Hand-over note: visit to a drone-racing league

The league runs training evenings and spec races for new pilots. It wants a small racing quadcopter, flown by live video through goggles, on 3-inch propellers. Pilots crash it on damp turf all evening, so it must take knocks and be quick to turn round.

What they need:
- 2,000 a year. Works cost at most 120 dollars each, without battery.
- Flying weight with battery: 151 g is the aim, to race level with their present craft. 190 g is the limit.
- Case pocket: 210 x 190 x 60 mm, propellers on.
- Full thrust at least five times the weight, in bursts.
- A 2.5-minute heat on one battery.
- 75 N up or down at any motor must leave no bend.
- Battery changed without tools. Settings read by USB lead without undoing a screw.
- Camera angle adjustable from 35 to 50 degrees up.
- Coloured lights that marshals can tell apart.

What it must work with:
- The league's batteries: three-cell, 11.4 V, 520 mAh, 80C, 42 g. They are 18 mm wide, 17 mm high and 60 mm long, give or take 0.5 mm in height and 1 mm in length, with an XT30 plug.
- 14 mm nano cameras with M2 side holes.
- Trade spares: push-on propellers for a 1.5 mm shaft, with two M2 holes 5 mm apart; motors on four M2 screws on a 9 mm circle; control boards with holes 25.5 mm apart in a square.

The maker cuts metal and moulds plastics. It has no dust extraction for carbon fibre, so that is out. Its moulds fill polycarbonate from 1 mm of wall and nylon from 0.6 mm.

The designer's answer:

**What a heat and a crash ask for**

At the 190 g limit, five times the weight is 5 x 0.19 x 9.81 = 9.3 N, or 2.33 N a rotor. I size each rotor for 2.4 N. In the air that hardly loads the frame. The 75 N at a motor is thirty times more, so the crash sizes the arms.

The battery gives 0.42 Ah if a fifth is left in it. Over 2.5 minutes that allows 10 A on average.

**Rotors spaced round a narrow body**

The propellers are 76 mm across, and their blades sweep past the sides of the body. With the motors on an 88 mm square, the blades would come within 6 mm of the centre line, where the cover is 11.2 mm wide on each side. I therefore set the motors 106 mm apart across and 88 mm along. The blades pass the cover by about 4 mm, and the front and rear discs clear each other by 12 mm. A 106 mm square would also work, but makes every arm 6 mm longer for nothing.

The control board is 33 mm wide over its corners. Set square, it needs a body of at least 35 mm and pushes each motor 6 mm out. Set cornerwise, two of its corners stand out through openings in the cover. The body stays 22.4 mm wide, and each board edge faces its own motor.

**One plate for the arms**

Carbon fibre is out. Separate arms would let a pilot change just one, but they need eight or more extra screws and a clamping plate, which cost money and weight. One plate, routed from sheet, serves the cost aim.

- Aluminium 7075-T6, 2 mm thick with 13 mm arms: the section modulus is 13 x 2² / 6 = 8.7 mm³ and the lever from motor to arm root is 49 mm. At about 500 MPa the arm yields at 88 N.
- The same in 1.5 mm yields at 50 N and fails the brief.
- Moulded nylon of equal stiffness would be 5.8 mm thick and weigh 34 g, against 29 g.

With about 12 g at its end and 16 N/mm of stiffness, an arm rings near 185 Hz. That is 11,000 rpm, which the rotors cross while spinning up.

**Battery underneath, in something soft**

On top, the battery would sit on the cover's thin roof and its leads would come down past the blades. Underneath, the leads stay below the plate and the battery's holder is also the landing gear.

The cage is moulded in TPU. A rib on its floor presses the battery against the roof, in front of a lip 2.5 mm deep. Pulling the battery's tail down frees it. The cage takes batteries 16 to 18 mm high and up to 62 mm long. The frame screws tighten on steel spacers, because soft ears alone would creep and loosen them.

The battery lies 1.5 mm below the heads of the front frame screws. A crash could drive them into it and start a fire, so a guard of 0.8 mm aluminium 7075-T6 lies between. It slides into a slot in the cage's roof from the front, where the nose's cheeks then stop it.

**Cover, nose and tail**

The canopy is clear polycarbonate, to let the lights through, with a 1 mm wall, the least our moulds fill. It is shaped for a straight-pull mould. Four roof-shaped fairings cover the motor wires, and a lip at the outer end of each keeps its cable tie on.

The nose, aerial mount and fin are TPU too. That makes 8,000 soft pieces a year with the cage, so I expect moulds to beat printing on cost. Nose and mount slide over the four 16 mm standoffs, and the canopy holds them down. The fin sits under the two rear canopy screws. It is the highest point, so a soft part touches first when the craft lands flat on its back.

The camera swings between the nose's cheeks on two M2 screws, which squeeze the cheeks to hold the angle.

**Torque for 2.4 N of thrust**

Ideal power for 2.4 N through a 76 mm disc is √(2.4³ / (2 x 1.2 x 0.00454)) = 36 W. A small propeller turns a little over half its shaft power into that, so I allow 65 W. At 36,000 rpm this is 17 mN m.

A motor wound for 4,533 rpm/V gives 2.1 mN m an ampere, so it needs about 8 A. Its rating is 7 A and its peak 10 A: full thrust is for bursts. At 36,000 rpm the back EMF is 7.9 V, which leaves 3.5 V of the battery's 11.4 V for losses.

We buy wound stators (14 mm across, 4 mm high), magnets and MR52ZZ bearings. We turn the base, bell, magnet ring and shaft ourselves. A clip and a picked shim under the lower bearing carry the propeller's pull and leave 0.1 mm of end play.

The propellers thin to 0.65 mm at the tips. Polycarbonate would need 1 mm there, so they are nylon, PA6. Their trailing edges taper to 0.25 mm, under the 0.6 mm our moulds fill: a moulding trial must show that they fill, or they must be thickened. By its push fit alone a propeller could be thrown off, and cut someone. Two M2 screws 7 mm long therefore go through each 5 mm hub and 2 mm into the tapped top of the motor. Diagonal pairs turn the same way, so that their torques cancel.

**Current, wires and aerials**

Four motors at 10 A make 40 A; the battery gives 80 x 0.52 = 42 A. The power plug is rated at 30 A, and full thrust would draw about 33 A through it. The main board is therefore set to measure the current and hold it to 30 A. The main board carries the flight controller and four speed controllers on silicone grommets. Three 26 AWG wires run along each arm. Two 18 AWG leads run to an XT30 plug fixed in the aerial mount, mouth down.

The USB socket looks down through plate and cage, and is reached with the battery out. The video transmitter lies on the plate, its heat sink. Receiver and two strips of lights sit on a shelf of the aerial mount. One tie on that mount holds both aerials.

The tail is open to damp. Main board, video transmitter, receiver and lights therefore need a clear acrylic coating before they are fitted, with pads and sockets left bare. The soldered joints are to be brushed with it afterwards. Neither step is in the model's building order yet.

**Order of building and repair**

1. Stack screws and nuts go into the plate, then cage, standoffs, frame screws and the battery's guard.
2. Video transmitter, board and motors follow, and the wires are soldered from above.
3. The loaded aerial mount and the nose with its camera slide down the standoffs.
4. Canopy, fin, ties, propellers with their screws, and battery close the craft.

Every screw is an M2 button head with a 1.3 mm key. The price of the ties is that four must be cut to lift the canopy. The price of the guard is that canopy and nose must come off before the cage can.

**Check against the brief**

- Weight: the 151 g aim is missed. I estimate 170 g with wires and board parts, to be weighed. A carbon plate would save about 13 g. The 190 g limit is met on that estimate. Could the league ballast its present craft to race level?
- Case pocket: met, 182 x 164 x 54 mm over discs, cage and fin, in 210 x 190 x 60 mm.
- Thrust: 9.6 N would be 5.8 times an estimated 170 g. Held to 30 A it is 9.6 x 30 / 33 = 8.7 N, or 5.2 times, and five times 177 g. To be tested.
- Heat of 2.5 minutes: 10 A on average. To be tested.
- 75 N at a motor: met by the arm, 88 N by calculation. Shaft and bearings, if they take the blow, are to be tested.
- Battery without tools: met. USB without screws: met with our own main board.
- Quick turn-round: not shown. Changes of battery and propeller have to be timed. One bent arm means stripping the craft for a new plate: how long may that take the league?
- Camera: met, 28 to 56 degrees for the 35 to 50 asked. The end stops are only the lens against the soft window.
- The league's batteries, cameras and trade spares: met by the sizes of the seats and holes (cage 16 to 18 mm high and 62 mm long, cheeks 14 mm apart, propeller pin 1.5 mm and screws 5 mm apart, motor circle 9 mm, board square 25.5 mm), but for one case. On a trade board whose USB socket does not line up with the opening, reading the settings without undoing a screw is missed. Such a board needs a short extension, whose path and room under the canopy have to be worked out.
- Lights: two strips, under the clear canopy. Visibility to be tested.
- Damp turf and repeated crashes: to be tested. The tail is open, and the boards' coating must be added to the building order before release.
- Cost: not costed. Parts, labour and moulds have to be summed against the 120 dollars before release. The single plate, the moulded soft parts and the simple canopy mould serve it.

Weak spots:
- The board's heat at sustained full throttle is unproven and needs a bench test.
- There is no fuse, as is usual in racing craft, because a blown one would drop the craft. A short drops it anyway and can start a fire, so shrink sleeves cover the power plug's solder joints. Shorts elsewhere remain a fire risk: a fuse that carries 30 A bursts but blows on a dead short has to be worked out before release.
- The centre of mass is an estimated 3 to 4 mm behind the rotors' middle, so the rear motors work harder.
- At 45 degrees the lens stands 3 mm out of the nose's face. The rim beside it rises 4 mm, because behind a 2 mm rim the lens would take direct hits. That the rim stays out of the picture is to be checked with the camera.

For the league: the model that follows has no USB extension yet. It must be drawn and shown to fit before release.

design.py (build123d, millimetres) builds the pieces and their assembly, and ends with product, the parts list, where each made piece names the folder of its shop programs. Its other words: bodies: what moves as one, the first standing still; joins: how the copies of a body hold; joints: a tree, each at 0 in the pose drawn; holds_by: the pair that keeps a setting, or hand, or load; flexible: thin and springy; stops: copies that meet at the end of a range; cables: drawn only; order: each copy with the way it comes from, and how far; show: about six seconds of the product at work; in_place: wound, tied or threaded where it sits; yearly: how many are made in a year; spec: the ratings, loads, sizes and flows of such a product; drives: what moves each axis; balances: it walks, flies, swims or balances. Part 1 of 2:

FILE: design.py
"""Three-inch FPV racing quadcopter: one-piece plate, moulded canopy with arm fairings, soft nose, fin and cage, four 1404 outrunners."""

import functools
import math

from build123d import *


# The nose points to -y, the craft's left is +x. Heights count from the top of the plate, which lies DECK above the floor.
# In an arm's own frame u runs from the craft's centre to the motor and v across.
UP = (Align.CENTER, Align.CENTER, Align.MIN)
M2, M2_PITCH, M2_CLEAR = 2, 0.4, 2.2
HEAD_D, HEAD_H, KEY_AF = 3.5, 1.1, 1.3  # M2 button head
NUT_H = 1.6

# Rotor layout
MOTOR_X, MOTOR_Y = 53, 44
REACH = math.hypot(MOTOR_X, MOTOR_Y)
SWEEP = math.degrees(math.atan2(MOTOR_Y, MOTOR_X))
ARMS = {"front left": -SWEEP, "front right": 180 + SWEEP, "rear right": 180 - SWEEP, "rear left": SWEEP}
HANDS = {"front left": 1, "front right": -1, "rear right": 1, "rear left": -1}  # 1: anticlockwise from above
ROTOR_AT = {"front left": 165, "front right": 24, "rear right": 89, "rear left": 255}  # the propeller's holes stand over the bell's

# Plate
PLATE_T = 2
ARM_HALF, NECK_U = 6.5, 56.5
PAD_HALF, PAD_TIP, PAD_TIP_HALF = 12.4, 13, 5
BODY_HALF, FRONT_Y, TAIL_Y, TAIL_R = 11, -20.8, 44, 4
LOBE_X, LOBE_HALF, LOBE_ROOT = 21.3, 2, 17.6
NOTCH_HALF, NOTCH_Y = 5.5, 41.4  # room for the power plug
USB_OPENING = (11.6, 9, 2.5)  # length, width and corner radius, in plate and cage
CLIP_HOLE = 4.8
FOOT_PCD = 9  # 1404 motor foot, 4 x M2
STACK = 25.5  # whoop board pattern, set cornerwise
POSTS = [(STACK / math.sqrt(2) * x, STACK / math.sqrt(2) * y) for x, y in ((1, 0), (0, 1), (-1, 0), (0, -1))]
STANDOFF_X, STANDOFF_FRONT, STANDOFF_REAR = 7.5, -17.7, 41
STANDOFF_D, STANDOFF_H = 3.5, 16
STANDOFFS = [(x, y) for y in (STANDOFF_FRONT, STANDOFF_REAR) for x in (STANDOFF_X, -STANDOFF_X)]

# Canopy
WALL, DRAFT = 1, 1
SPINE_HALF, EAVE_Z, RIDGE_Z, EAVE_R, RIDGE_R = 11.2, 17, 18.5, 1.4, 10
SPINE_END, END_RAKE = 46, 5
CHIN_CUT, TAIL_CUT = (2.2, 3.5), (24, 2)  # run and rise of the side walls' lower edge at each end
WEDGE_Z, WEDGE_HALF, WEDGE_SLOPE, WEDGE_FALL, WEDGE_R = 23.2, 9, 35, 9, 1.8
FAIRING_ROOT, FAIRING_END = (8, 13.3), (58, 5.6)  # u and height of the gable
FAIRING_EAVE, FAIRING_R, BLEND_R = 2.2, 1.8, 1.5
LIP_T, LIP_HALF, LIP_EAVE, LIP_Z = 1.3, 7.5, 4, 7.5
WINDOW = [(10.6, 0, 0), (5.6, 9.4, 3), (2.6, 12.4, 3)]  # y, z and radius of the side opening's corners
BOSS_D, FIN_PAD_D = 6, 5
SEAT_D, SEAT_Z, FIN_Z = 3.7, 17.1, 18.5

# Nose: a point on its face lies s up the slope from the tip and h out of it
NOSE_TIP, NOSE_SLOPE = (-45.2, -2.7), 45
NOSE_TOP, NOSE_BOTTOM, NOSE_BACK, CHIN_Y = 20.8, -17.6, -21, -33
NOSE_HALF, NOSE_TIP_HALF, NOSE_WIDEST_Y = 10.7, 9.4, -30
NOSE_SHOULDER, NOSE_BROW, NOSE_TOP_HALF, NOSE_WALL = 12, (8, 18.3), 3.8, 1.6
ROOM_HALF, CHEEK_PAD_D = 7.4, 7
LENS_WINDOW, LENS_WINDOW_S, LENS_WINDOW_R = (13, 16.2), 11.4, 4
RIM_W, RIM_H, RIM_FLARE, RIM_STEP = 1.1, 4, 9, 0.5
RIM_SIDE = [(2, 0), (4.4, 2), (5.6, RIM_H), (15.2, RIM_H), (16.4, 2), (20.2, 0)]  # s and h: the rim runs out above and below the lens
CHEEK_SEAT = (4.6, 0.6)  # diameter and depth, for the camera's screws
SLEEVE_D, SLEEVE_OUT, SLEEVE_FROM, SHOULDER_Z = 5.8, 9.9, 6.5, 9.8  # closed rings round the standoffs
GRIP = 0.1  # by which soft bores and pockets are smaller than what they hold

# Camera, 14 mm nano size
CAMERA_W, CAMERA_FRONT, CAMERA_BACK = 14, 3.5, 4
LENS_D, LENS_OUT, LENS_RING, BARREL_D, GLASS_D, GLASS_RISE = 11.6, 11, 3.5, 9, 8.4, 0.6
PIVOT_Y, PIVOT_Z, CAMERA_TILT = -31, 0, 45
TILT_RANGE = (-17, 11)  # the lens meets the ends of its window
CAMERA_SCREW_X, CAMERA_THREAD = NOSE_HALF - CHEEK_SEAT[1], 3.6

# Battery and its cage
PACK_W, PACK_H, PACK_L, PACK_R = 18, 17, 60, 1.5  # 3S 520 mAh
PACK_ROOM, ROOM_Y = (62.5, 17.4), -28  # length, height and front end; the soft cage takes packs 16 to 18 high and up to 62 long
CAGE_ROOF, CAGE_EAR, CAGE_WALL, CAGE_FLOOR, FLOOR_Y = 3.7, 1, 1.6, 1.6, (-12, 15)
RIB_W, RIB_SQUEEZE, RIB_RAMP = 4, 1.1, 5  # the floor's rib presses the pack up to the roof; drawn free
CATCH_W, CATCH_H, CATCH_L = 9, 2.5, 4  # a lip on the roof, behind the pack
TOE_T, TOE_HALF, TOE_TOP, TOE_R = 2, 7.4, -9.5, 3  # the floor runs on under the pack and turns up in front of it
SPACER, SPACER_FLANGE = (3, 0.8), (4.6, 0.3)  # diameter and height; the frame screws tighten on these and not on the soft ears
GUARD = (19.2, 11, 0.8)  # width, length and thickness of the hard sheet between the front frame screws' heads and the pack
CAGE_H = CAGE_ROOF + PACK_ROOM[1] + CAGE_FLOOR
CAGE_INNER = (PACK_W - GRIP) / 2
CAGE_SIDE = [(-15, 0), (38, 0), (38, -6), (FLOOR_Y[1], CAGE_FLOOR - CAGE_H), (FLOOR_Y[1], -CAGE_H), (FLOOR_Y[0], -CAGE_H), (FLOOR_Y[0], CAGE_FLOOR - CAGE_H), (-15, -15)]  # y, and z from the plate's underside
CAGE_WINDOWS = [[(-11, -4.5), (-11, -16), (-1, -4.5)], [(2, -5.5), (-8, -17.5), (12, -17.5)], [(6, -4.5), (15.5, -16), (33, -4.5)]]
PACK_Y, PACK_TOP = ROOM_Y + PACK_ROOM[0] - PACK_L - GRIP, -PLATE_T - CAGE_ROOF  # the pack lies at the lip
FLOOR_Z = PACK_TOP - PACK_ROOM[1]
DECK = PLATE_T + CAGE_H

# Fin
FIN_TIP_Y, FIN_HALF, FIN_CORNER_Y, FIN_END_Y, FIN_BASE, FIN_SEAT = 20, 10.6, 39.5, 45.2, 1.6, 1.2
FIN_BLADE_T, FIN_SPREAD, FIN_BLADE_Y = 1.6, 14, 22
FIN_BLADE = [(0, 0, 0), (23, 0, 0), (23, 4.4, 1.5), (27.5, 10.4, 1), (20, 9.9, 4), (0, 3.4, 0.8)]  # along the blade, height, radius
FIN_TUBE_Y, FIN_TUBE_D, FIN_BORE, FIN_TUBE_H = 43.2, 6.4, 4, 8.8

# Aerials and their mount
T_Y, T_Z, T_SPAN, T_ROD_D, T_TIP = 50.4, 4.7, 59, 1.8, (2.2, 4.5)
T_HUB = (17, 4.4, 4.6)
WHIP_Z, WHIP_Y, WHIP_SLEEVE, WHIP_ROD = 11.3, 48.2, (5, 13.8), (3.1, 11.6)  # diameter and length
JAW_HALF, LOW_JAW_HALF, TONGUE_END = 8, 5, 57
HUB_STOP = 0.9
MOUNT_BACK, MOUNT_WALL, PLUG_LEDGE = T_Y - T_HUB[1] / 2, 1.2, 0.9
SHELF_Y, SHELF_HALF, SHELF_Z, SHELF_T = 19.5, 9.6, 12.2, 1.4
LEG_Y, LEG, SADDLE = 26, (1.3, 4), (5.6, 8, 2)  # the shelf's front legs, and the capacitor's saddle under it
COAX_D, COAX_SLIT, COAX_X = 1.2, 1.4, -6

# Wires, and cable ties 2.5 mm wide
TIE_W, TIE_T, TIE_HEAD = 2.6, 1, (4.6, 3.4, 4)
ARM_TIE_U, WHIP_TIE_Y = 54.3, T_Y + (T_HUB[1] + TIE_W) / 2
PHASE_WIRE, POWER_WIRE, THIN_WIRE = 1, 2.2, 0.6  # 26, 18 and 30 AWG

# Motor, 1404 with nine teeth and twelve magnets
FOOT_T, FOOT_LOBE_D, FOOT_HUB_D, FOOT_BLEND = 2.4, 4, 8.4, 1.1
TUBE_D, TUBE_TOP, TUBE_BORE, TUBE_STEP_D = 6.2, 9, 4, 6.8
BEARING_D, BEARING_W, BEARING_SPLIT = 5, 2.5, 3  # MR52ZZ
BALL_D, BALL_PCD, BEARING_GAP = 0.8, 3.3, 0.03
BEARING_SEAT = BEARING_D - 0.01  # 5 N7
STATOR_D, STATOR_H, STATOR_Z, YOKE_D, TEETH = 14, 4, 4.2, 8, 9
TOOTH_W, SHOE_T, SLOT_W, COIL_W, COIL_END = 1.3, 0.5, 1, 2.8, 0.8
RING_D, RING_BORE, RING_Z, RING_TOP = 18.5, 16.9, 3.6, 9
MAGNETS, MAGNET_ARC, AIR_GAP = 12, 25, 0.2
GLUE, SPIGOT_PLAY = 0.04, 0.02  # play of bonded seats, and of the one that centres the ring
COMB_H = 0.8  # teeth on the bell's spigot space the magnets
COLLAR_D, COLLAR_T = 2.8, 0.3  # the shaft's collar stops the bell and stands on the upper bearing
SHIM_T, END_PLAY = 0.3, 0.1  # the shim is picked from 0.1 to 0.5 thick to leave this play
BELL_RECESS, BELL_RIM_Z, BELL_HUB_D, PROP_SEAT = 16, 10.1, 8.2, 12.2
SPOKE_W, SPOKE_OFFSET, BELL_WINDOW_D, BELL_WINDOW_R = 0.9, 2.9, 15.8, 0.8
SHAFT_D, PIN_D, PIN_L, SHAFT_END = 2, 1.5, 4, -1.6
SHAFT_PRESS, SHAFT_PLAY = 0.017, 0.01  # 2 s6 in the bell's H7 bore; 2 f6, which slides into the bearings
KNURL_D, KNURL_L = 1.6, 2.2  # over the crests, and length, of a diamond knurl of 0.3 pitch that drives the propeller and locks it lengthwise
CLIP_GROOVE, CLIP_T = 1.5, 0.4  # DIN 6799
BREAK = 0.15
CLIP_Z = -END_PLAY - SHIM_T - CLIP_T
GROOVE_Z = (CLIP_Z, CLIP_Z + CLIP_T + 0.05)
BELL_UNDER, MAGNET_TOP = TUBE_TOP + COLLAR_T, STATOR_Z + STATOR_H
SPIGOT_R, SPIGOT_Z = (RING_BORE - SPIGOT_PLAY) / 2, MAGNET_TOP - COMB_H
COMB_SLOT = RING_BORE * math.sin(math.radians(MAGNET_ARC / 2)) + SPIGOT_PLAY
BELL_OUTSIDE = [(SPIGOT_R - BREAK, SPIGOT_Z), (SPIGOT_R, SPIGOT_Z + BREAK), (SPIGOT_R, RING_TOP), (RING_D / 2, RING_TOP), (RING_D / 2, BELL_RIM_Z - 0.4),
                (RING_D / 2 - 0.4, BELL_RIM_Z), (BELL_WINDOW_D / 2, BELL_RIM_Z), (BELL_HUB_D / 2, PROP_SEAT - 0.3), (BELL_HUB_D / 2, PROP_SEAT)]

# Propeller, T-mount: 1.5 mm bore and two M2 holes 5 mm apart
PROP_R, HUB_D, HUB_H, HUB_R, T_MOUNT, BLADES = 38, 9.8, 5, 0.3, 5, 3
PROP_GRIP, HUB_EYE = 0.11, 1.3  # the bore is this much, give or take 0.03, under the knurl's crests, whose roots take up what they displace; it ends in a narrower eye
T_HOLES = [(T_MOUNT / 2, 0), (-T_MOUNT / 2, 0)]
HUB_POCKET, HUB_POCKET_Y = (3.6, 1.8, 3.6), 2.8  # cored out from below
EDGE_T, CAMBER = 0.25, 0.04  # trailing edge; camber as a share of the chord
EDGE_RUN, LEAST_T = 1, 0.6  # this far ahead of its trailing edge the blade has the least wall that fills
AEROFOIL = [(0, 0), (0.12, 0.65), (0.35, 1), (0.7, 0.6), (1, 0)]  # share of the chord up to there, and of the thickness over that wall
# radius; leading edge y, z; trailing edge y, z; thickness. The pitch is 1.5 inch from half the radius out.
BLADE = [(3, 2.8, 3.6, -3, 1, 1.6), (8, 4.4, 4.2, -4.6, 0.7, 1.3), (13, 4.9, 4.3, -4.6, 0.7, 1.1), (18, 4.7, 3.8, -4.1, 1, 0.95), (23, 4.3, 3.3, -3.5, 1.3, 0.85),
         (28, 3.7, 2.9, -2.9, 1.5, 0.75), (33, 3.1, 2.6, -2.4, 1.6, 0.7), (38, 2.4, 2.3, -1.9, 1.6, 0.65)]
BLADE_TIP = [(33, 3.5, 0), (37.1, 2.5, 2.4), (38, -2.3, 0)]  # the tip's outline in plan

# Electronics
BOARD_W, BOARD_T, BOARD_EAR_D, BOARD_HOLE, BOARD_TURN = 31, 1.2, 7.2, 3, 45
GROMMET_D, GROMMET_FLANGE = 4.5, 1.8
GROMMET_H, BOARD_Z = 2 * GROMMET_FLANGE + BOARD_T, NUT_H + GROMMET_FLANGE
TAB_HALF, TAB_END, TAB_R = 9.4, 23.6, 1.5  # the board's rear corner runs on as a tab for the battery leads
PHASE_PITCH, PHASE_OUT = 4.4, 14.1  # motor pads along each edge of the board
SUPPLY_PAD, CAP_PAD = (6.4, 21.2), (1.25, 22.3)  # x and y in the craft, plus on the left
WIRE_ROWS, WIRE_PAD_PITCH = {"unit": (11.1, 7.3), "lights": (11.7, 9.5)}, 1.1  # first pads of the rows on each side of the rear corner
USB_AT = (0, -3.2)  # upright socket under the board
STRIP, STRIP_X, STRIP_Y = (4, 20, 0.8), 7.4, 28  # LED strips, on the shelf
STRIP_PAD_IN, STRIP_PAD_PITCH = 1.4, 1.1
TAPE_T, HEAT_PAD_T = 0.8, 0.3
VTX, VTX_Y = (16, 14, 3.4), 31  # it lies on the plate, which is its heat sink
RECEIVER, RECEIVER_Y = (10, 10, 3), 31  # on the shelf
CAP_D, CAP_L, CAP_Y = 6.3, 11, 24.4
CAP_Z = SHELF_Z - SHELF_T - CAP_D / 2
XT30, XT30_PITCH, XT30_BODY, XT30_NOSE, XT30_CUP = (10.2, 5.2), 5, (10, 6), 5, (2.2, 2.6)
PLUG_Y, PLUG_Z = MOUNT_BACK - MOUNT_WALL - XT30[1] / 2, PACK_TOP + 0.2  # the power plug stands in the aerial mount, mouth down
XH_PLUG, XH_PITCH = (12.3, 7.5, 4.1), 2.5  # JST-XH, four ways


def turned(point, angle):
    """A point of an arm's or the board's frame in the craft's frame."""
    c, s = math.cos(math.radians(angle)), math.sin(math.radians(angle))
    return (point[0] * c - point[1] * s, point[0] * s + point[1] * c, *point[2:])


def rounded(corners, plane=Plane.XY):
    """A polygon on a plane from (x, y, corner radius)."""
    with BuildSketch() as sketch:
        with BuildLine():
            Polyline(*[c[:2] for c in corners], close=True)
        make_face()
        for x, y, radius in corners:
            if radius > 0.1:
                fillet(sketch.vertices().sort_by_distance((x, y, 0))[0], radius)
    return plane * sketch.sketch


def both_sides(half):
    """The corners of a symmetric outline from those of its +x side."""
    return half + [(-x, *rest) for x, *rest in reversed(half) if x]


def gable(half, eave, ridge, eave_r, ridge_r, plane, inset=0.0, foot=-3.0, draft=DRAFT):
    """The section of a roof on two drafted walls; inset moves every side in."""
    lean = math.tan(math.radians(draft))
    pitch = (ridge - eave) / (half - eave * lean)
    half, ridge = half - inset, ridge - inset * math.hypot(1, pitch)
    x = (half - ridge * lean) / (1 - pitch * lean)
    return rounded(both_sides([(half - foot * lean, foot, -inset), (x, ridge - x * pitch, eave_r - inset), (0, ridge, ridge_r - inset)]), plane)


def across(y):
    """The plane across the craft at y, with x to the left and z up."""
    return Plane((0, y, 0), x_dir=(1, 0, 0), z_dir=(0, -1, 0))


def fairing_section(u, inset=0.0, foot=-3.0, draft=DRAFT):
    (u0, z0), (u1, z1) = FAIRING_ROOT, FAIRING_END
    return gable(ARM_HALF, FAIRING_EAVE, z0 + (z1 - z0) * (u - u0) / (u1 - u0), 0, FAIRING_R, Plane.YZ.offset(u), inset, foot, draft)


def motor_holes():
    return [turned((FOOT_PCD / 2, 0), 45 + 90 * k) for k in range(4)]


def plate_outline():
    def edge_at(x, v, angle):
        return (x, x * math.tan(math.radians(angle)) + v / math.cos(math.radians(angle)))

    pad = [(NECK_U, -ARM_HALF, 6), (REACH - 0.5, -PAD_HALF, 5), (REACH + PAD_TIP, -PAD_TIP_HALF, 2.5)]
    pad += [(u, -v, r) for u, v, r in reversed(pad)]
    return rounded(both_sides([
        (BODY_HALF, FRONT_Y, 0.7), (*edge_at(BODY_HALF, -ARM_HALF, -SWEEP), 1.1), *[turned(c, -SWEEP) for c in pad],
        (*edge_at(LOBE_ROOT, ARM_HALF, -SWEEP), 1.6), (LOBE_X, -LOBE_HALF, 3), (LOBE_X, LOBE_HALF, 3), (*edge_at(LOBE_ROOT, -ARM_HALF, SWEEP), 1.6),
        *[turned(c, SWEEP) for c in pad], (*edge_at(BODY_HALF, ARM_HALF, SWEEP), 1.6),
        (BODY_HALF, TAIL_Y, TAIL_R), (NOTCH_HALF, TAIL_Y, 1), (NOTCH_HALF, NOTCH_Y, 1.1)]))


def plate_screw_holes():
    return POSTS + STANDOFFS + [turned((REACH + u, v), angle) for angle in ARMS.values() for u, v in motor_holes()]


def usb_opening():
    with BuildSketch() as opening:
        with Locations(turned(USB_AT, BOARD_TURN)):
            RectangleRounded(*USB_OPENING, rotation=BOARD_TURN)
    return opening.sketch


def make_plate():
    with BuildPart() as plate:
        extrude(plate_outline(), PLATE_T, dir=(0, 0, -1))
        with BuildSketch():
            add(usb_opening())
            with Locations(*plate_screw_holes()):
                Circle(M2_CLEAR / 2)
            with Locations(*[turned((REACH, 0), angle) for angle in ARMS.values()]):
                Circle(CLIP_HOLE / 2)
        extrude(amount=-PLATE_T, mode=Mode.SUBTRACT)
    return plate.part


def spine(inset):
    """The canopy's body with its raised wedge, longer than it ends up."""
    start, length = FRONT_Y - 1 - inset, SPINE_END - FRONT_Y + 2 + 2 * inset
    fall = math.tan(math.radians(WEDGE_FALL))
    peak = WEDGE_Z + (FRONT_Y - start) * fall
    with BuildPart() as body:
        extrude(gable(SPINE_HALF, EAVE_Z, RIDGE_Z, EAVE_R, RIDGE_R, across(start), inset, -3 - inset), length, dir=(0, 1, 0))
        eave = peak - WEDGE_HALF * math.tan(math.radians(WEDGE_SLOPE))
        extrude(gable(WEDGE_HALF, eave, peak, inset, WEDGE_R, across(start), inset, eave - 3, 0), length / 1.8, dir=(0, 1, -fall))
    return body.part


def fairing(inset):
    with BuildPart() as body:
        loft([fairing_section(FAIRING_ROOT[0] - inset, inset, -2 - 2 * inset), fairing_section(FAIRING_END[0] - LIP_T / 2 + 2 * inset, inset, -2 - 2 * inset)], ruled=True)
    return body.part


def lip():
    """The raised end of a fairing, which keeps its tie on."""
    end, lean = FAIRING_END[0], LIP_Z * math.tan(math.radians(DRAFT))
    with BuildPart() as body:
        extrude(gable(LIP_HALF, LIP_EAVE, LIP_Z, 0.6, FAIRING_R, Plane.YZ.offset(end), foot=0), -LIP_T)
        extrude(rounded([(end - LIP_T, 0, 0), (end, 0, 0), (end - lean, LIP_Z, 0), (end - LIP_T + lean, LIP_Z, 0)], Plane.XZ), LIP_HALF + 1, both=True, mode=Mode.INTERSECT)
    return body.part


@functools.cache
def canopy_skin():
    """The canopy's outside as one solid."""
    top = WEDGE_Z + 1
    with BuildPart() as skin:
        add(spine(0))
        for angle in ARMS.values():
            add(fairing(0), rotation=(0, 0, angle))
        fillet([e for e in skin.edges() if abs(abs(e.center().X) - SPINE_HALF) < 0.25 and abs(e.center().Y) < -FRONT_Y - 2 and FAIRING_EAVE + 1 < e.center().Z < EAVE_Z - 3], BLEND_R)
        for angle in ARMS.values():
            add(lip(), rotation=(0, 0, angle))
        with Locations(*[(x, y, STANDOFF_H) for x, y in STANDOFFS[2:]]):
            Cone(FIN_PAD_D / 2 + 0.3, FIN_PAD_D / 2, FIN_Z - STANDOFF_H, align=UP)
        extrude(rounded([(FRONT_Y, 0, 0), (SPINE_END, 0, 0), (SPINE_END - top * math.tan(math.radians(END_RAKE)), top, 0), (SPINE_END + 5, top, 0), (SPINE_END + 5, -5, 0), (FRONT_Y - 5, -5, 0),
                         (FRONT_Y - 5, top, 0), (FRONT_Y + top * math.tan(math.radians(DRAFT)), top, 0)], Plane.YZ), SPINE_HALF + 0.5, both=True, mode=Mode.SUBTRACT)
        split(bisect_by=Plane.XY)
    return skin.part


@functools.cache
def canopy_room():
    """All that is taken out of the skin from below: the hollow, the side openings, the cut corners at the front and the air gaps along the tail."""
    with BuildPart() as room:
        add(spine(WALL))
        for angle in ARMS.values():
            add(fairing(WALL), rotation=(0, 0, angle))
        with Locations(*[(x, y, STANDOFF_H) for x, y in STANDOFFS]):
            Cone(BOSS_D / 2, BOSS_D / 2 + 0.2, 3, align=UP, mode=Mode.SUBTRACT)
        extrude(rounded(both_sides([(WINDOW[0][0], -1, 0), *WINDOW]), Plane.YZ), 30, both=True)
        run, rise = CHIN_CUT
        extrude(rounded([(FRONT_Y + run, 0, 0), (FRONT_Y - run, 2 * rise, 0), (FRONT_Y - run, 0, 0)], Plane.YZ), SPINE_HALF + 0.3, both=True)
        run, rise = TAIL_CUT
        extrude(rounded([(SPINE_END - run, 0, 0), (SPINE_END, 0, 0), (SPINE_END, rise, 0)], Plane.YZ), SPINE_HALF + 0.3, both=True)
    return room.part


@functools.cache
def canopy_holes():
    """Screw holes, and the seats of the front screws."""
    with BuildPart() as holes:
        with Locations(*[(x, y, STANDOFF_H) for x, y in STANDOFFS]):
            Cylinder(M2_CLEAR / 2, 5, align=UP)
        with BuildSketch(Plane.XY.offset(SEAT_Z)):
            with Locations(*STANDOFFS[:2]):
                Circle(SEAT_D / 2)
        extrude(amount=4, taper=-3 * DRAFT)
    return holes.part


def make_canopy():
    with BuildPart() as canopy:
        add(canopy_skin())
        add(canopy_room(), mode=Mode.SUBTRACT)
        add(canopy_holes(), mode=Mode.SUBTRACT)
    return canopy.part


def sleeves(y, bottom):
    """Two sleeves for a pair of standoffs, flattened toward the canopy's walls."""
    with BuildPart() as pair:
        with Locations((STANDOFF_X, y, bottom), (-STANDOFF_X, y, bottom)):
            Cylinder(SLEEVE_D / 2, STANDOFF_H - bottom, align=UP)
        Box(2 * SLEEVE_OUT, 200, 100, mode=Mode.INTERSECT)
    return pair.part


def sleeve_bores(y):
    with BuildPart() as bores:
        with Locations((STANDOFF_X, y), (-STANDOFF_X, y)):
            Cylinder((STANDOFF_D - GRIP) / 2, STANDOFF_H, align=UP)
    return bores.part


def nose_face():
    """The sloping face, with s as y and h as z."""
    slope = math.radians(NOSE_SLOPE)
    return Plane((0, *NOSE_TIP), x_dir=(1, 0, 0), z_dir=(0, -math.sin(slope), math.cos(slope)))


def nose_room():
    """Room for the camera and the pack's front end, open to the back and below; solid shoulders above the camera carry the sleeves."""
    (tip_y, tip_z), slope, neck, pack = NOSE_TIP, math.radians(NOSE_SLOPE), STANDOFF_X - SLEEVE_D / 2, PACK_W / 2 + 2 * GRIP
    inward = NOSE_WALL / math.sin(slope)
    with BuildPart() as room:
        extrude(rounded([(tip_y + inward, tip_z, 0), (CHIN_Y + inward, NOSE_BOTTOM, 0), (NOSE_BACK, NOSE_BOTTOM, 0), (NOSE_BACK, tip_z + (NOSE_BACK - tip_y - inward) * math.tan(slope), 0)], Plane.YZ), ROOM_HALF, both=True)
        extrude(rounded(both_sides([(ROOM_HALF, NOSE_BOTTOM, 0), (ROOM_HALF, SHOULDER_Z, 0.8), (neck, SHOULDER_Z, 0.8), (neck, STANDOFF_H + 1, 0), (NOSE_TOP_HALF - NOSE_WALL, NOSE_TOP, 0)]), across(0)), 50, both=True, mode=Mode.INTERSECT)
        # the cage's toe stops against this step in the cheeks
        extrude(rounded(both_sides([(pack, NOSE_BOTTOM, 0), (pack, PACK_TOP, 0), (ROOM_HALF, PACK_TOP + pack - ROOM_HALF, 0)]), across(ROOM_Y - TOE_T)), NOSE_BACK - ROOM_Y + TOE_T, dir=(0, 1, 0))
    return room.part


def lens_window():
    with BuildPart() as window:
        with BuildSketch(nose_face().offset(RIM_H)):
            with Locations((0, LENS_WINDOW_S)):
                RectangleRounded(*LENS_WINDOW, LENS_WINDOW_R)
        extrude(amount=-RIM_H - NOSE_WALL - 1)
    return window.part


def cheek(side):
    """The plane in which a cheek meets the camera."""
    return Plane((side * CAMERA_W / 2, PIVOT_Y, PIVOT_Z), z_dir=(side, 0, 0))


def cheek_hole(side, length=NOSE_HALF):
    with BuildPart() as hole:
        with Locations(cheek(side)):
            Cylinder(M2_CLEAR / 2, length, align=UP)
        with Locations(cheek(side).offset(CAMERA_SCREW_X - CAMERA_W / 2)):
            Cylinder(CHEEK_SEAT[0] / 2, length, align=UP)
    return hole.part


def lens_rim():
    """A flared rim on a low step."""
    face, flare = nose_face(), RIM_H * math.tan(math.radians(RIM_FLARE))

    def section(height, grown):
        return face.offset(height) * Pos(0, LENS_WINDOW_S) * RectangleRounded(*[size + 2 * (RIM_W + grown) for size in LENS_WINDOW], LENS_WINDOW_R + grown)

    foot, top, step = section(0, flare), section(RIM_H, 0), section(0, flare + RIM_STEP)
    with BuildPart() as rim:
        loft([foot, top], ruled=True)
        extrude(step, RIM_STEP)
        extrude(rounded([(*corner, 0) for corner in RIM_SIDE], Plane(face.origin, x_dir=face.y_dir, z_dir=(1, 0, 0))), NOSE_HALF, both=True, mode=Mode.INTERSECT)
    return rim.part


def make_nose():
    tip_y, tip_z = NOSE_TIP
    brow_y = tip_y + (NOSE_TOP - tip_z) / math.tan(math.radians(NOSE_SLOPE))
    rim = lens_rim()
    with BuildPart() as nose:
        extrude(rounded([(tip_y, tip_z, 0), (CHIN_Y, NOSE_BOTTOM, 0), (NOSE_BACK, NOSE_BOTTOM, 0), (NOSE_BACK, NOSE_TOP, 0), (brow_y, NOSE_TOP, 0)], Plane.YZ), NOSE_HALF, both=True)
        extrude(rounded(both_sides([(NOSE_TIP_HALF, tip_y, 0), (NOSE_HALF, NOSE_WIDEST_Y, 0), (NOSE_HALF, NOSE_BACK, 0)])), 30, both=True, mode=Mode.INTERSECT)
        extrude(rounded(both_sides([(NOSE_HALF, NOSE_BOTTOM, 0), (NOSE_HALF, NOSE_SHOULDER, 0), (*NOSE_BROW, 0), (NOSE_TOP_HALF, NOSE_TOP, 0)]), across(0)), 50, both=True, mode=Mode.INTERSECT)
        add(rim)
        add([nose_room(), lens_window()], mode=Mode.SUBTRACT)
        # pads that squeeze the camera, and seats for its screws
        for side in (1, -1):
            with Locations(cheek(side)):
                Cone(CHEEK_PAD_D / 2, CHEEK_PAD_D / 2 + 1, 1, align=UP)
        add([cheek_hole(1), cheek_hole(-1)], mode=Mode.SUBTRACT)
        # webs that stand on the plate, and broad roots for the sleeves
        web = [(NOSE_BACK, 0, 0), (STANDOFF_FRONT - 2, 0, 0), (STANDOFF_FRONT - 2, SLEEVE_FROM, 0), (STANDOFF_FRONT, SLEEVE_FROM, 0), (STANDOFF_FRONT, STANDOFF_H - 2, 0), (NOSE_BACK, STANDOFF_H - 2, 0)]
        root = [(NOSE_BACK, SHOULDER_Z + 1, 0), (STANDOFF_FRONT, SHOULDER_Z + 1, 0), (STANDOFF_FRONT, STANDOFF_H, 0), (NOSE_BACK, STANDOFF_H, 0)]
        for side in (1, -1):
            extrude(rounded(web, Plane.YZ.offset(side * ROOM_HALF)), SLEEVE_OUT - ROOM_HALF, dir=(side, 0, 0))
            extrude(rounded(root, Plane.YZ.offset(side * (STANDOFF_X + 1))), SLEEVE_D / 2 + 0.5, dir=(-side, 0, 0))
        add(sleeves(STANDOFF_FRONT, SLEEVE_FROM))
        add(sleeve_bores(STANDOFF_FRONT), mode=Mode.SUBTRACT)
    return nose.part


def roof_holes():
    """In the cage's roof: for the power plug, the heads of two stack screws, the spacers and a USB plug."""
    with BuildSketch() as holes:
        with Locations((0, TAIL_Y)):
            RectangleRounded(2 * NOTCH_HALF, 2 * (TAIL_Y - NOTCH_Y), 0.8)
        with Locations(POSTS[1], POSTS[3]):
            Circle(HEAD_D / 2 + 0.3)
        with Locations(*STANDOFFS):
            Circle(SPACER[0] / 2)
        add(usb_opening())
    return holes.sketch


def ear_recesses():
    """They leave thin ears, so that the screw heads lie 1.5 clear of the pack."""
    size = 2 * SPACER_FLANGE[0]
    shift = (size - SPACER_FLANGE[0]) / 2 - 0.3
    with BuildPart() as recesses:
        with BuildSketch(Plane.XY.offset(PACK_TOP)):
            with Locations(*[(x + math.copysign(shift, x), y + math.copysign(shift, y)) for x, y in STANDOFFS]):
                RectangleRounded(size, size, 2)
        extrude(amount=CAGE_ROOF - CAGE_EAR)
    return recesses.part


def make_battery_cage():
    """The pack goes in from behind with its tail held down, and springs up in front of the lip; pulling its tail down frees it."""
    half, bottom, catch_y, toe_y = CAGE_INNER + CAGE_WALL, FLOOR_Z - CAGE_FLOOR, ROOM_Y + PACK_ROOM[0], ROOM_Y - TOE_T
    under, side = Plane.XY.offset(-PLATE_T), Plane.YZ.shift_origin((0, 0, -PLATE_T))
    (front, back), rib_top = FLOOR_Y, PACK_TOP - PACK_H + RIB_SQUEEZE
    with BuildPart() as toe:
        extrude(rounded([(toe_y, TOE_TOP, 0), (toe_y, bottom, TOE_R), (front, bottom, 0), (front, FLOOR_Z, 0), (ROOM_Y, FLOOR_Z, 0.4), (ROOM_Y, TOE_TOP, 0)], Plane.YZ), CAGE_INNER, both=True)
        extrude(rounded(both_sides([(TOE_HALF - 1, bottom, 0), (TOE_HALF, FLOOR_Z, 0), (CAGE_INNER, NOSE_BOTTOM, 0), (CAGE_INNER, TOE_TOP, 1.5)]), across(0)), 50, both=True, mode=Mode.INTERSECT)
        with Locations(*STANDOFFS[:2]):  # way for the front screws and their driver
            Cylinder(SPACER_FLANGE[0] / 2 + 0.2, 2 * DECK, mode=Mode.SUBTRACT)
    with BuildPart() as cage:
        extrude(rounded([(*c, 0) for c in CAGE_SIDE], side), half, both=True)
        for window in CAGE_WINDOWS:
            extrude(rounded([(*c, 0.8) for c in window], side), half, both=True, mode=Mode.SUBTRACT)
        chamfer(cage.edges().filter_by(Axis.Y).group_by(Axis.Z)[0], 1.4)
        with Locations((0, 0, FLOOR_Z)):
            Box(2 * CAGE_INNER, 200, PACK_ROOM[1], align=UP, mode=Mode.SUBTRACT)
        add(toe.part)
        extrude(rounded([(front - 2, FLOOR_Z, 0), (back, FLOOR_Z, 0), (back - RIB_RAMP, rib_top, 3), (front, rib_top, 1)], Plane.YZ), RIB_W / 2, both=True)
        extrude(rounded(both_sides([(half, FRONT_Y, 1.5), (half, TAIL_Y - 0.3, TAIL_R - 0.5)]), under), CAGE_ROOF, dir=(0, 0, -1))
        extrude(rounded([(catch_y, PACK_TOP, 0), (catch_y, PACK_TOP - CATCH_H, 0.3), (catch_y + 1.5, PACK_TOP - CATCH_H, 1), (catch_y + CATCH_L + 1.5, PACK_TOP, 0)], Plane.YZ), CATCH_W / 2, both=True)
        extrude(under * roof_holes(), -CAGE_ROOF, mode=Mode.SUBTRACT)
        extrude(usb_opening(), -DECK, mode=Mode.SUBTRACT)
        add(ear_recesses(), mode=Mode.SUBTRACT)
        with Locations((0, FRONT_Y, PACK_TOP)):  # the guard's slot, open to the front
            Box(GUARD[0] - GRIP, 2 * GUARD[1], GUARD[2], align=UP, mode=Mode.SUBTRACT)
    return cage.part


def make_spacer():
    with BuildPart() as spacer:
        Cylinder(SPACER[0] / 2, SPACER[1], align=UP)
        with Locations((0, 0, SPACER[1])):
            Cylinder(SPACER_FLANGE[0] / 2, SPACER_FLANGE[1], align=UP)
        Cylinder(M2_CLEAR / 2, SPACER[1] + SPACER_FLANGE[1], align=UP, mode=Mode.SUBTRACT)
    return spacer.part


def make_battery_guard():
    """Its lower edges are broken, because the pack lies against them."""
    with BuildPart() as guard:
        add(block(GUARD, 1))
        chamfer(guard.edges().group_by(Axis.Z)[0], BREAK)
    return guard.part


def make_fin():
    with BuildPart() as fin:
        extrude(rounded(both_sides([(0, FIN_TIP_Y, 1.4), (FIN_HALF, FIN_CORNER_Y, 3), (FIN_HALF, FIN_END_Y, 1.5)])), FIN_BASE, dir=(0, 0, 1))
        for side in (1, -1):
            along = Vector(turned((0, 1, 0), -side * FIN_SPREAD))
            extrude(rounded(FIN_BLADE, Plane((0, FIN_BLADE_Y, 0), x_dir=along, z_dir=along.cross(Vector(0, 0, 1)))), FIN_BLADE_T / 2, both=True)
        with BuildSketch():
            with Locations((0, FIN_TUBE_Y)):
                Circle(FIN_TUBE_D / 2)
            with Locations((0, FIN_TUBE_Y + 0.4)):
                Rectangle(2 * (FIN_TUBE_Y - FIN_BLADE_Y) * math.tan(math.radians(FIN_SPREAD)), FIN_BLADE_T)
        extrude(amount=FIN_TUBE_H)
        with BuildSketch():
            with Locations((0, FIN_TUBE_Y)):
                Circle(FIN_BORE / 2)
            with Locations(*STANDOFFS[2:]):
                Circle(M2_CLEAR / 2)
        extrude(amount=FIN_TUBE_H, mode=Mode.SUBTRACT)
        with Locations(*[(x, y, FIN_SEAT) for x, y in STANDOFFS[2:]]):
            Cylinder(SEAT_D / 2, FIN_TUBE_H + 3, align=UP, mode=Mode.SUBTRACT)
    return fin.part


def shelf_outline():
    return rounded(both_sides([(SHELF_HALF, SHELF_Y, 1.5), (SHELF_HALF, STANDOFF_REAR, 0)]))


def plug_pocket():
    """Open below and to the front, so that it comes down over the power plug and its leads."""
    with BuildPart() as pocket:
        with Locations((0, PLUG_Y, PLUG_Z)):
            Box(*XT30, XT30_BODY[0], align=UP)
    return pocket.part


def make_aerial_mount():
    """The tail stays open between its sleeves, for air and for the aerials' plugs."""
    back, tongue, plug_top, under_shelf = MOUNT_BACK, WHIP_SLEEVE[0] / 2, PLUG_Z + XT30_BODY[0], SHELF_Z - SHELF_T
    hub_top, hub_bottom, hub_end = T_Z + T_HUB[2] / 2, T_Z - T_HUB[2] / 2, T_Y + T_HUB[1] / 2
    wall, ledge, jaw_top = back - MOUNT_WALL, back - MOUNT_WALL - PLUG_LEDGE, WHIP_Z - tongue
    with BuildPart() as mount:
        add(sleeves(STANDOFF_REAR, 0))
        # back wall with a ledge over the power plug, and cheeks that tie it to the sleeves
        extrude(rounded([(wall, 0, 0), (back, 0, 0), (back, jaw_top, 0), (ledge, jaw_top, 0), (ledge, plug_top, 0), (wall, plug_top, 0)], Plane.YZ), JAW_HALF, both=True)
        for side in (1, -1):
            extrude(rounded([(STANDOFF_REAR, 0, 0), (wall, 0, 0), (wall, jaw_top, 0), (STANDOFF_REAR + 2, SHELF_Z, 0), (STANDOFF_REAR, SHELF_Z, 0)], Plane.YZ.offset(side * JAW_HALF)), JAW_HALF - XT30[0] / 2, dir=(-side, 0, 0))
        # jaws for the T aerial's hub run on as tongues; one tie draws them shut behind it and holds the video aerial on top
        for half, bottom, top in ((JAW_HALF, hub_top, jaw_top), (LOW_JAW_HALF, 0, hub_bottom)):
            extrude(rounded(both_sides([(half, back, 0), (half, hub_end, 0.5), (tongue, hub_end, 0), (tongue, TONGUE_END, 1)]), Plane.XY.offset(bottom)), top - bottom, dir=(0, 0, 1))
        # stops at both ends of the hub
        end = T_HUB[0] / 2
        extrude(rounded(both_sides([(JAW_HALF, back - 3, 0), (end + HUB_STOP, back - 1, 0), (end + HUB_STOP, back + HUB_STOP, 0), (end, back + HUB_STOP, 0), (end, back, 0)])), hub_bottom + HUB_STOP, dir=(0, 0, 1))
        # shelf for receiver and lights, on two legs, with the capacitor's saddle under it
        extrude(Plane.XY.offset(SHELF_Z) * shelf_outline(), SHELF_T, dir=(0, 0, -1))
        with Locations(*[(side * (SHELF_HALF - LEG[0] / 2), LEG_Y) for side in (1, -1)]):
            Box(*LEG, under_shelf, align=UP)
        with Locations((0, CAP_Y + CAP_L / 2, under_shelf - SADDLE[2])):
            Box(*SADDLE, align=UP)
        with Locations(across(CAP_Y + CAP_L).shift_origin((0, CAP_Y + CAP_L, CAP_Z))):
            Cylinder(CAP_D / 2 - GRIP / 10, CAP_L, align=UP, mode=Mode.SUBTRACT)
        add([sleeve_bores(STANDOFF_REAR), plug_pocket()], mode=Mode.SUBTRACT)
        with Locations(*STANDOFFS[2:]):  # lead-ins
            Cone(STANDOFF_D / 2 + 0.1, STANDOFF_D / 2 - 0.2, 0.6, align=UP, mode=Mode.SUBTRACT)
        # the T aerial's lead is laid into this slit from above
        extrude(rounded([(STANDOFF_REAR + 2.8, STANDOFF_H, 0), (STANDOFF_REAR + 2.8, jaw_top, 0), (back, T_Z - COAX_D, 0), (hub_end, T_Z - COAX_D, 0), (hub_end, STANDOFF_H, 0)], Plane.YZ.offset(COAX_X + COAX_SLIT / 2)), COAX_SLIT + 0.2, dir=(-1, 0, 0), mode=Mode.SUBTRACT)
    return mount.part


def camber_line(row):
    """From the centre of the leading edge's round to that of the trailing edge's."""
    _, lead_y, lead_z, trail_y, trail_z, _ = row
    chord = lead_y - trail_y - (LEAST_T + EDGE_T) / 2
    shares = [t * (1 - EDGE_RUN / chord) for t, _ in AEROFOIL] + [1]
    return [(lead_y - LEAST_T / 2 - chord * t, lead_z + (trail_z - lead_z) * t + 4 * CAMBER * chord * t * (1 - t)) for t in shares]


def blade_section(row):
    """A cambered aerofoil, across the blade at its radius."""
    radius, thickness = row[0], row[-1]
    line = [Vector(point) for point in camber_line(row)]
    aft = (line[-1] - line[0]).normalized()
    swell = [Vector(aft.Y, -aft.X) * t / 2 for t in [LEAST_T + (thickness - LEAST_T) * share for _, share in AEROFOIL] + [EDGE_T]]
    with BuildSketch(Plane.YZ.offset(radius)) as section:
        with BuildLine():
            top = Spline(*[point + up for point, up in zip(line, swell)])
            bottom = Spline(*[point - up for point, up in zip(line, swell)])
            ThreePointArc(top @ 0, line[0] - aft * 0.75 * swell[0].length, bottom @ 0)
            ThreePointArc(top @ 1, line[-1] + aft * 0.75 * swell[-1].length, bottom @ 1)
        make_face()
    return section.sketch


def propeller_hub():
    """Drafted both ways from its waist."""
    end = (HUB_D - HUB_H * math.tan(math.radians(DRAFT))) / 2
    with BuildPart() as hub:
        revolve(rounded([(0, 0, 0), (end, 0, 0), (HUB_D / 2, HUB_H / 2, 0), (end, HUB_H, HUB_R), (0, HUB_H, 0)], Plane.XZ), Axis.Z)
    return hub.part


def hollows_from_below():
    """The shaft's bore with its lead-in, guide and grip, and two pockets."""
    guide, bore, grip_z = PIN_D / 2, (KNURL_D - PROP_GRIP) / 2, PIN_L - KNURL_L
    with BuildPart() as hollows:
        add(revolved([(0, 0), (guide + 0.2, 0), (guide, 0.3), (guide, grip_z), (bore, grip_z + 0.2), (bore, PIN_L + 0.1), (0, PIN_L + 0.1)]))
        with BuildSketch():
            with GridLocations(0, 2 * HUB_POCKET_Y, 1, 2):
                SlotOverall(*HUB_POCKET[:2])
        extrude(amount=HUB_POCKET[2], taper=2 * DRAFT)
    return hollows.part


def hollows_from_above():
    """The two screw holes, and the eye over the shaft's end."""
    with BuildPart() as hollows:
        with Locations(*T_HOLES):
            Cylinder(M2 / 2 + 0.05, HUB_H, align=UP)
        add(revolved([(0, PIN_L + 0.1), (HUB_EYE / 2, PIN_L + 0.1), (HUB_EYE / 2, HUB_H - 0.3), (HUB_EYE / 2 + 0.3, HUB_H), (0, HUB_H)]))
    return hollows.part


@functools.cache
def propeller_skin():
    with BuildPart() as blade:
        loft([blade_section(row) for row in BLADE])
        extrude(rounded([*BLADE_TIP, (PROP_R + 2, BLADE_TIP[-1][1], 0), (PROP_R + 2, 6, 0), (BLADE_TIP[0][0], 6, 0)]), HUB_H, dir=(0, 0, 1), mode=Mode.SUBTRACT)
    with BuildPart() as skin:
        add(propeller_hub())
        with PolarLocations(0, BLADES):
            add(blade.part)
    return skin.part


def make_propeller_ccw():
    with BuildPart() as propeller:
        add(propeller_skin())
        add([hollows_from_below(), hollows_from_above()], mode=Mode.SUBTRACT)
    return propeller.part


def make_propeller_cw():
    with BuildPart() as propeller:
        mirror(make_propeller_ccw(), Plane.XZ)
    return propeller.part


def revolved(profile):
    """A solid turned about z from (radius, z) points."""
    with BuildPart() as body:
        revolve(rounded([(r, z, 0) for r, z in profile], Plane.XZ), Axis.Z)
    return body.part


def foot_outline():
    with BuildSketch() as foot:
        Circle(FOOT_HUB_D / 2)
        for angle in (45, -45):
            SlotCenterToCenter(FOOT_PCD, FOOT_LOBE_D, rotation=angle)
        fillet([v for v in foot.vertices() if abs(math.hypot(v.X, v.Y) - FOOT_HUB_D / 2) < 0.01 and abs(v.X * v.Y) > 1], FOOT_BLEND)
    return foot.sketch

def make_motor_base():
    seat, bore, tube = BEARING_SEAT / 2, TUBE_BORE / 2, TUBE_D / 2
    with BuildPart() as base:
        extrude(foot_outline(), FOOT_T)
        add(revolved([(0, FOOT_T), (TUBE_STEP_D / 2, FOOT_T), (TUBE_STEP_D / 2, STATOR_Z), (tube, STATOR_Z), (tube, TUBE_TOP - BREAK), (tube - BREAK, TUBE_TOP), (0, TUBE_TOP)]))
        add(revolved([(0, 0), (seat + BREAK, 0), (seat, BREAK), (seat, BEARING_W), (bore, BEARING_W), (bore, TUBE_TOP - BEARING_W), (seat, TUBE_TOP - BEARING_W),
                      (seat, TUBE_TOP - BREAK), (seat + BREAK, TUBE_TOP), (0, TUBE_TOP)]), mode=Mode.SUBTRACT)
        with Locations(*motor_holes()):
            Cylinder(M2 / 2, FOOT_T, align=UP, mode=Mode.SUBTRACT)
    return base.part


def bell_windows():
    """Eight windows between four spokes that cross in pairs."""
    with BuildSketch() as windows:
        Circle(BELL_WINDOW_D / 2)
        Circle(BELL_HUB_D / 2 + 0.1, mode=Mode.SUBTRACT)
        with PolarLocations(SPOKE_OFFSET, 4):
            Rectangle(SPOKE_W, RING_D, mode=Mode.SUBTRACT)
        fillet(windows.vertices(), BELL_WINDOW_R)
    return windows.sketch


def make_bell():
    bore = SHAFT_D / 2
    with BuildPart() as bell:
        add(revolved([(bore, BELL_UNDER + BREAK), (bore + BREAK, BELL_UNDER), (BELL_RECESS / 2, BELL_UNDER), (BELL_RECESS / 2, SPIGOT_Z), *BELL_OUTSIDE, (bore, PROP_SEAT)]))
        extrude(bell_windows(), PROP_SEAT, mode=Mode.SUBTRACT)
        with Locations(*T_HOLES):
            Cylinder(M2 / 2, PROP_SEAT, align=UP, mode=Mode.SUBTRACT)
        with PolarLocations(SPIGOT_R, MAGNETS):
            Box(2, COMB_SLOT, MAGNET_TOP, align=UP, mode=Mode.SUBTRACT)
    return bell.part


def make_magnet_ring():
    bore, out = RING_BORE / 2, RING_D / 2
    return revolved([(bore, RING_Z), (out - BREAK, RING_Z), (out, RING_Z + BREAK), (out, RING_TOP - BREAK), (out - BREAK, RING_TOP), (bore + BREAK, RING_TOP), (bore, RING_TOP - BREAK)])


def make_magnet():
    inner, outer = STATOR_D / 2 + AIR_GAP, (RING_BORE - GLUE) / 2
    with BuildPart() as magnet:
        revolve(rounded([(inner, STATOR_Z, 0), (outer, STATOR_Z, 0), (outer, MAGNET_TOP, 0), (inner, MAGNET_TOP, 0)], Plane.XZ.rotated((0, 0, -MAGNET_ARC / 2))), Axis.Z, MAGNET_ARC)
    return magnet.part


def make_shaft():
    journal, seat, pin, top = (SHAFT_D - SHAFT_PLAY) / 2, (SHAFT_D + SHAFT_PRESS) / 2, PIN_D / 2, PROP_SEAT + PIN_L
    return revolved([(0, SHAFT_END), (journal - BREAK, SHAFT_END), (journal, SHAFT_END + BREAK), (journal, GROOVE_Z[0]), (CLIP_GROOVE / 2, GROOVE_Z[0]), (CLIP_GROOVE / 2, GROOVE_Z[1]),
                     (journal, GROOVE_Z[1]), (journal, TUBE_TOP), (COLLAR_D / 2, TUBE_TOP), (COLLAR_D / 2, BELL_UNDER), (seat, BELL_UNDER), (seat, PROP_SEAT - BREAK), (seat - BREAK, PROP_SEAT),
                     (pin, PROP_SEAT), (pin, top - BREAK), (pin - BREAK, top), (0, top)])


def make_stator_core():
    with BuildPart() as core:
        with BuildSketch(Plane.XY.offset(STATOR_Z)):
            Circle(STATOR_D / 2)
            Circle(STATOR_D / 2 - SHOE_T, mode=Mode.SUBTRACT)
            with PolarLocations(STATOR_D / 2, TEETH, 180 / TEETH):
                Rectangle(3 * SHOE_T, SLOT_W, mode=Mode.SUBTRACT)
            with PolarLocations(0, TEETH):
                Rectangle((STATOR_D - SHOE_T) / 2, TOOTH_W, align=(Align.MIN, Align.CENTER))
            Circle(YOKE_D / 2)
            Circle((TUBE_D + GLUE) / 2, mode=Mode.SUBTRACT)
        extrude(amount=STATOR_H)
    return core.part


def make_stator_winding():
    start, end = YOKE_D / 2 + 0.05, STATOR_D / 2 - SHOE_T - 0.25
    with BuildPart() as coil:
        with BuildSketch(Plane.YZ.offset(start)):
            with Locations((0, STATOR_Z + STATOR_H / 2)):
                RectangleRounded(COIL_W, STATOR_H + 2 * COIL_END, 1.1)
                Rectangle(TOOTH_W, STATOR_H, mode=Mode.SUBTRACT)
        extrude(amount=end - start)
    with BuildPart() as winding:
        with PolarLocations(0, TEETH):
            add(coil.part)
        # the links between the coils
        bottom = STATOR_Z - COIL_END
        add(revolved([(start + 0.5, bottom - 0.3), (end - 0.5, bottom - 0.3), (end - 0.5, bottom + 0.3), (start + 0.5, bottom + 0.3)]))
    return winding.part


def ring(outside, bore, height):
    with BuildPart() as body:
        Cylinder(outside / 2, height, align=UP)
        Cylinder(bore / 2, height, align=UP, mode=Mode.SUBTRACT)
    return body.part


def make_bearing_outer():
    """With its balls and shields as one ring"""
    with BuildPart() as outer:
        add(ring(BEARING_D, BEARING_SPLIT + 2 * BEARING_GAP, BEARING_W))
        with Locations((0, 0, BEARING_W / 2)):
            Torus(BALL_PCD / 2, BALL_D / 2)
    return outer.part


def make_bearing_inner():
    """The balls in its raceway hold it lengthwise."""
    with BuildPart() as inner:
        add(ring(BEARING_SPLIT, SHAFT_D, BEARING_W))
        with Locations((0, 0, BEARING_W / 2)):
            Torus(BALL_PCD / 2, BALL_D / 2 + BEARING_GAP, mode=Mode.SUBTRACT)
    return inner.part


def make_shim():
    return ring(BEARING_SPLIT, SHAFT_D + 0.05, SHIM_T)


def make_clip():
    with BuildPart() as clip:
        with BuildSketch():
            Circle(2)
            Circle(CLIP_GROOVE / 2, mode=Mode.SUBTRACT)
            Polygon((0, -0.6), (2, -0.9), (2, 0.9), (0, 0.6), align=None, mode=Mode.SUBTRACT)
        extrude(amount=CLIP_T)
    return clip.part


def make_screw(length):
    with BuildPart() as screw:
        with BuildSketch(Plane.XZ):
            with BuildLine():
                Polyline((0.9, HEAD_H), (0, HEAD_H), (0, -length), (M2 / 2 - 0.2, -length), (M2 / 2, 0.2 - length), (M2 / 2, 0), (HEAD_D / 2, 0), (HEAD_D / 2, 0.25))
                RadiusArc((HEAD_D / 2, 0.25), (0.9, HEAD_H), -1.8)
            make_face()
        revolve(axis=Axis.Z)
        with BuildSketch(Plane.XY.offset(HEAD_H)):
            RegularPolygon(KEY_AF / 2, 6, major_radius=False)
        extrude(amount=-0.8, mode=Mode.SUBTRACT)
    return screw.part


def make_nut():
    with BuildPart() as nut:
        with BuildSketch():
            RegularPolygon(2, 6, major_radius=False)
        extrude(amount=NUT_H)
        add(revolved([(M2 / 2, 0), (2, 0), (2.4, 0.3), (2.4, NUT_H - 0.3), (2, NUT_H), (M2 / 2, NUT_H)]), mode=Mode.INTERSECT)
    return nut.part


def make_standoff():
    with BuildPart() as standoff:
        Cylinder(STANDOFF_D / 2, STANDOFF_H, align=UP)
        chamfer(standoff.edges().filter_by(GeomType.CIRCLE), BREAK)
        Cylinder(M2 / 2, STANDOFF_H, align=UP, mode=Mode.SUBTRACT)
    return standoff.part


def make_grommet():
    out, waist = GROMMET_D / 2, BOARD_HOLE / 2
    with BuildPart() as grommet:
        revolve(rounded([(M2 / 2, 0, 0), (out, 0, 0.4), (out, GROMMET_FLANGE, 0), (waist, GROMMET_FLANGE, 0), (waist, GROMMET_FLANGE + BOARD_T, 0), (out, GROMMET_FLANGE + BOARD_T, 0),
                         (out, GROMMET_H, 0.4), (M2 / 2, GROMMET_H, 0)], Plane.XZ), Axis.Z)
    return grommet.part


def board_outline():
    with BuildSketch() as outline:
        Rectangle(BOARD_W, STACK)
        Rectangle(STACK, BOARD_W)
        with GridLocations(STACK, STACK, 2, 2):
            Circle(BOARD_EAR_D / 2)
        add(rounded([turned(corner, -BOARD_TURN) for corner in both_sides([(TAB_HALF, 0, 0), (TAB_HALF, TAB_END, TAB_R)])]))
        fillet([v for v in outline.vertices() if abs(max(abs(v.X), abs(v.Y)) - BOARD_W / 2) < 0.01 and min(abs(v.X), abs(v.Y)) < STACK / 2], 1)
    return outline.sketch


def make_main_board():
    with BuildPart() as board:
        extrude(board_outline(), BOARD_T)
        with GridLocations(STACK, STACK, 2, 2):
            Cylinder(BOARD_HOLE / 2, BOARD_T, align=UP, mode=Mode.SUBTRACT)
    return board.part


def block(size, radius):
    """A block with rounded upright edges, standing on z = 0."""
    with BuildPart() as body:
        with BuildSketch():
            RectangleRounded(*size[:2], radius)
        extrude(amount=size[2])
    return body.part


def make_led_strip():
    return block(STRIP, 0.5)


def make_strip_tape():
    return block((STRIP[0], STRIP[1] - 3, TAPE_T), 0.5)


def make_transmitter_tape():
    return block((*VTX[:2], HEAT_PAD_T), 1)


def make_video_transmitter():
    width, length, height = VTX
    with BuildPart() as unit:
        add(block((width, length, 1), 1))
        with Locations((0, -0.2, 1)):
            Box(width - 2, length - 6.4, height - 1, align=UP)  # shielding can
        with Locations((0, length / 2 - 1.8, 1)):
            Cylinder(1, 1.8, align=UP)  # U.FL socket and plug
    return unit.part


def make_receiver():
    with BuildPart() as unit:
        Box(*RECEIVER, align=UP)
        fillet(unit.edges().filter_by(Axis.Y), 0.8)
    return unit.part


def make_receiver_tape():
    return block((RECEIVER[0] - 2, RECEIVER[1] - 2, TAPE_T), 0.5)


def make_capacitor():
    with BuildPart() as can:
        Cylinder(CAP_D / 2, CAP_L, align=UP)
        fillet(can.edges().filter_by(GeomType.CIRCLE), 0.4)
    return can.part


def make_camera_case():
    """The lens looks along +z; the side holes lie on x."""
    with BuildPart() as case:
        with Locations((0, 0, -CAMERA_BACK)):
            add(block((CAMERA_W, CAMERA_W, CAMERA_BACK + CAMERA_FRONT), 1.2))
        for side in (1, -1):
            with Locations(Plane((side * CAMERA_W / 2, 0, 0), z_dir=(-side, 0, 0))):
                Cylinder(M2 / 2, CAMERA_THREAD, align=UP, mode=Mode.SUBTRACT)
    return case.part


def make_camera_lens():
    with BuildPart() as lens:
        revolve(rounded([(0, CAMERA_FRONT, 0), (BARREL_D / 2, CAMERA_FRONT, 0), (BARREL_D / 2, LENS_OUT - LENS_RING, 0), (LENS_D / 2, LENS_OUT - LENS_RING, 0), (LENS_D / 2, LENS_OUT, 0.5),
                         (GLASS_D / 2, LENS_OUT, 0), (GLASS_D / 2, LENS_OUT - 1, 0), (0, LENS_OUT - 1, 0)], Plane.XZ), Axis.Z)
    return lens.part


def make_camera_glass():
    edge = LENS_OUT - 0.5
    with BuildPart() as glass:
        with BuildSketch(Plane.XZ):
            with BuildLine():
                Polyline((0, edge + GLASS_RISE), (0, LENS_OUT - 1), (GLASS_D / 2, LENS_OUT - 1), (GLASS_D / 2, edge))
                TangentArc((0, edge + GLASS_RISE), (GLASS_D / 2, edge), tangent=(1, 0))
            make_face()
        revolve(axis=Axis.Z)
    return glass.part


def make_battery():
    with BuildPart() as pack:
        Box(PACK_W, PACK_L, PACK_H, align=(Align.CENTER, Align.MIN, Align.MAX))
        fillet(pack.edges().filter_by(Axis.Y), PACK_R)
    return pack.part


def xt30_section(inset=0.0):
    """Keyed by two cut corners, which on an XT30 mark the minus pole."""
    half, high = XT30[0] / 2 - inset, XT30[1] / 2 - inset
    return rounded([(half, high, 0.3), (1.3 - half, high, 0), (-half, high - 1.3, 0), (-half, 1.3 - high, 0), (1.3 - half, -high, 0), (half, -high, 0.3)])


def make_power_plug():
    with BuildPart() as plug:
        extrude(xt30_section(), XT30_BODY[0], dir=(0, 0, 1))
        extrude(xt30_section(0.6), XT30_NOSE, dir=(0, 0, 1), mode=Mode.SUBTRACT)
        with Locations(*[(side * XT30_PITCH / 2, 0, XT30_BODY[0]) for side in (1, -1)]):
            Cylinder(XT30_CUP[0] / 2, XT30_CUP[1], align=UP)  # solder cups
    return plug.part


def make_battery_plug():
    with BuildPart() as plug:
        extrude(xt30_section(), XT30_BODY[1], dir=(0, 0, -1))
        extrude(xt30_section(0.6), XT30_NOSE, dir=(0, 0, 1))
    return plug.part


def make_balance_plug():
    with BuildPart() as plug:
        add(block(XH_PLUG, 0.3))
        with Locations((0, 0, XH_PLUG[2])):
            with GridLocations(3 * XH_PITCH, 0, 2, 1):
                Box(0.8, XH_PLUG[1] - 2, 0.7, align=UP)
    return plug.part


def make_t_aerial_hub():
    with BuildPart() as hub:
        Box(*T_HUB)
        fillet(hub.edges().filter_by(Axis.X), 0.3)
        Cylinder(T_ROD_D / 2, T_HUB[0], rotation=(0, 90, 0), mode=Mode.SUBTRACT)
    return hub.part


def make_t_aerial_rod():
    end, (tip_d, tip_l) = T_SPAN / 2, T_TIP
    half = [(end, 0, 0), (end, tip_d / 2, 0.6), (end - tip_l, tip_d / 2, 0), (end - tip_l, T_ROD_D / 2, 0)]
    with BuildPart() as rod:
        revolve(rounded(both_sides(half)), Axis.X)
    return rod.part


def make_video_aerial():
    (sleeve_d, sleeve_l), (rod_d, rod_l) = WHIP_SLEEVE, WHIP_ROD
    with BuildPart() as aerial:
        revolve(rounded([(0, 0, 0), (sleeve_d / 2, 0, 0.5), (sleeve_d / 2, sleeve_l - 1, 1), (rod_d / 2, sleeve_l + 0.5, 1), (rod_d / 2, sleeve_l + rod_l, 0.8), (0, sleeve_l + rod_l, 0)]), Axis.Y)
    return aerial.part


def tie_head():
    with BuildPart() as head:
        Box(*TIE_HEAD)
        fillet(head.edges(), 0.6)
        with Locations((0, 0, -TIE_HEAD[2] / 2)):
            Box(TIE_W, TIE_T, 0.6)  # the cut-off tail
    return head.part
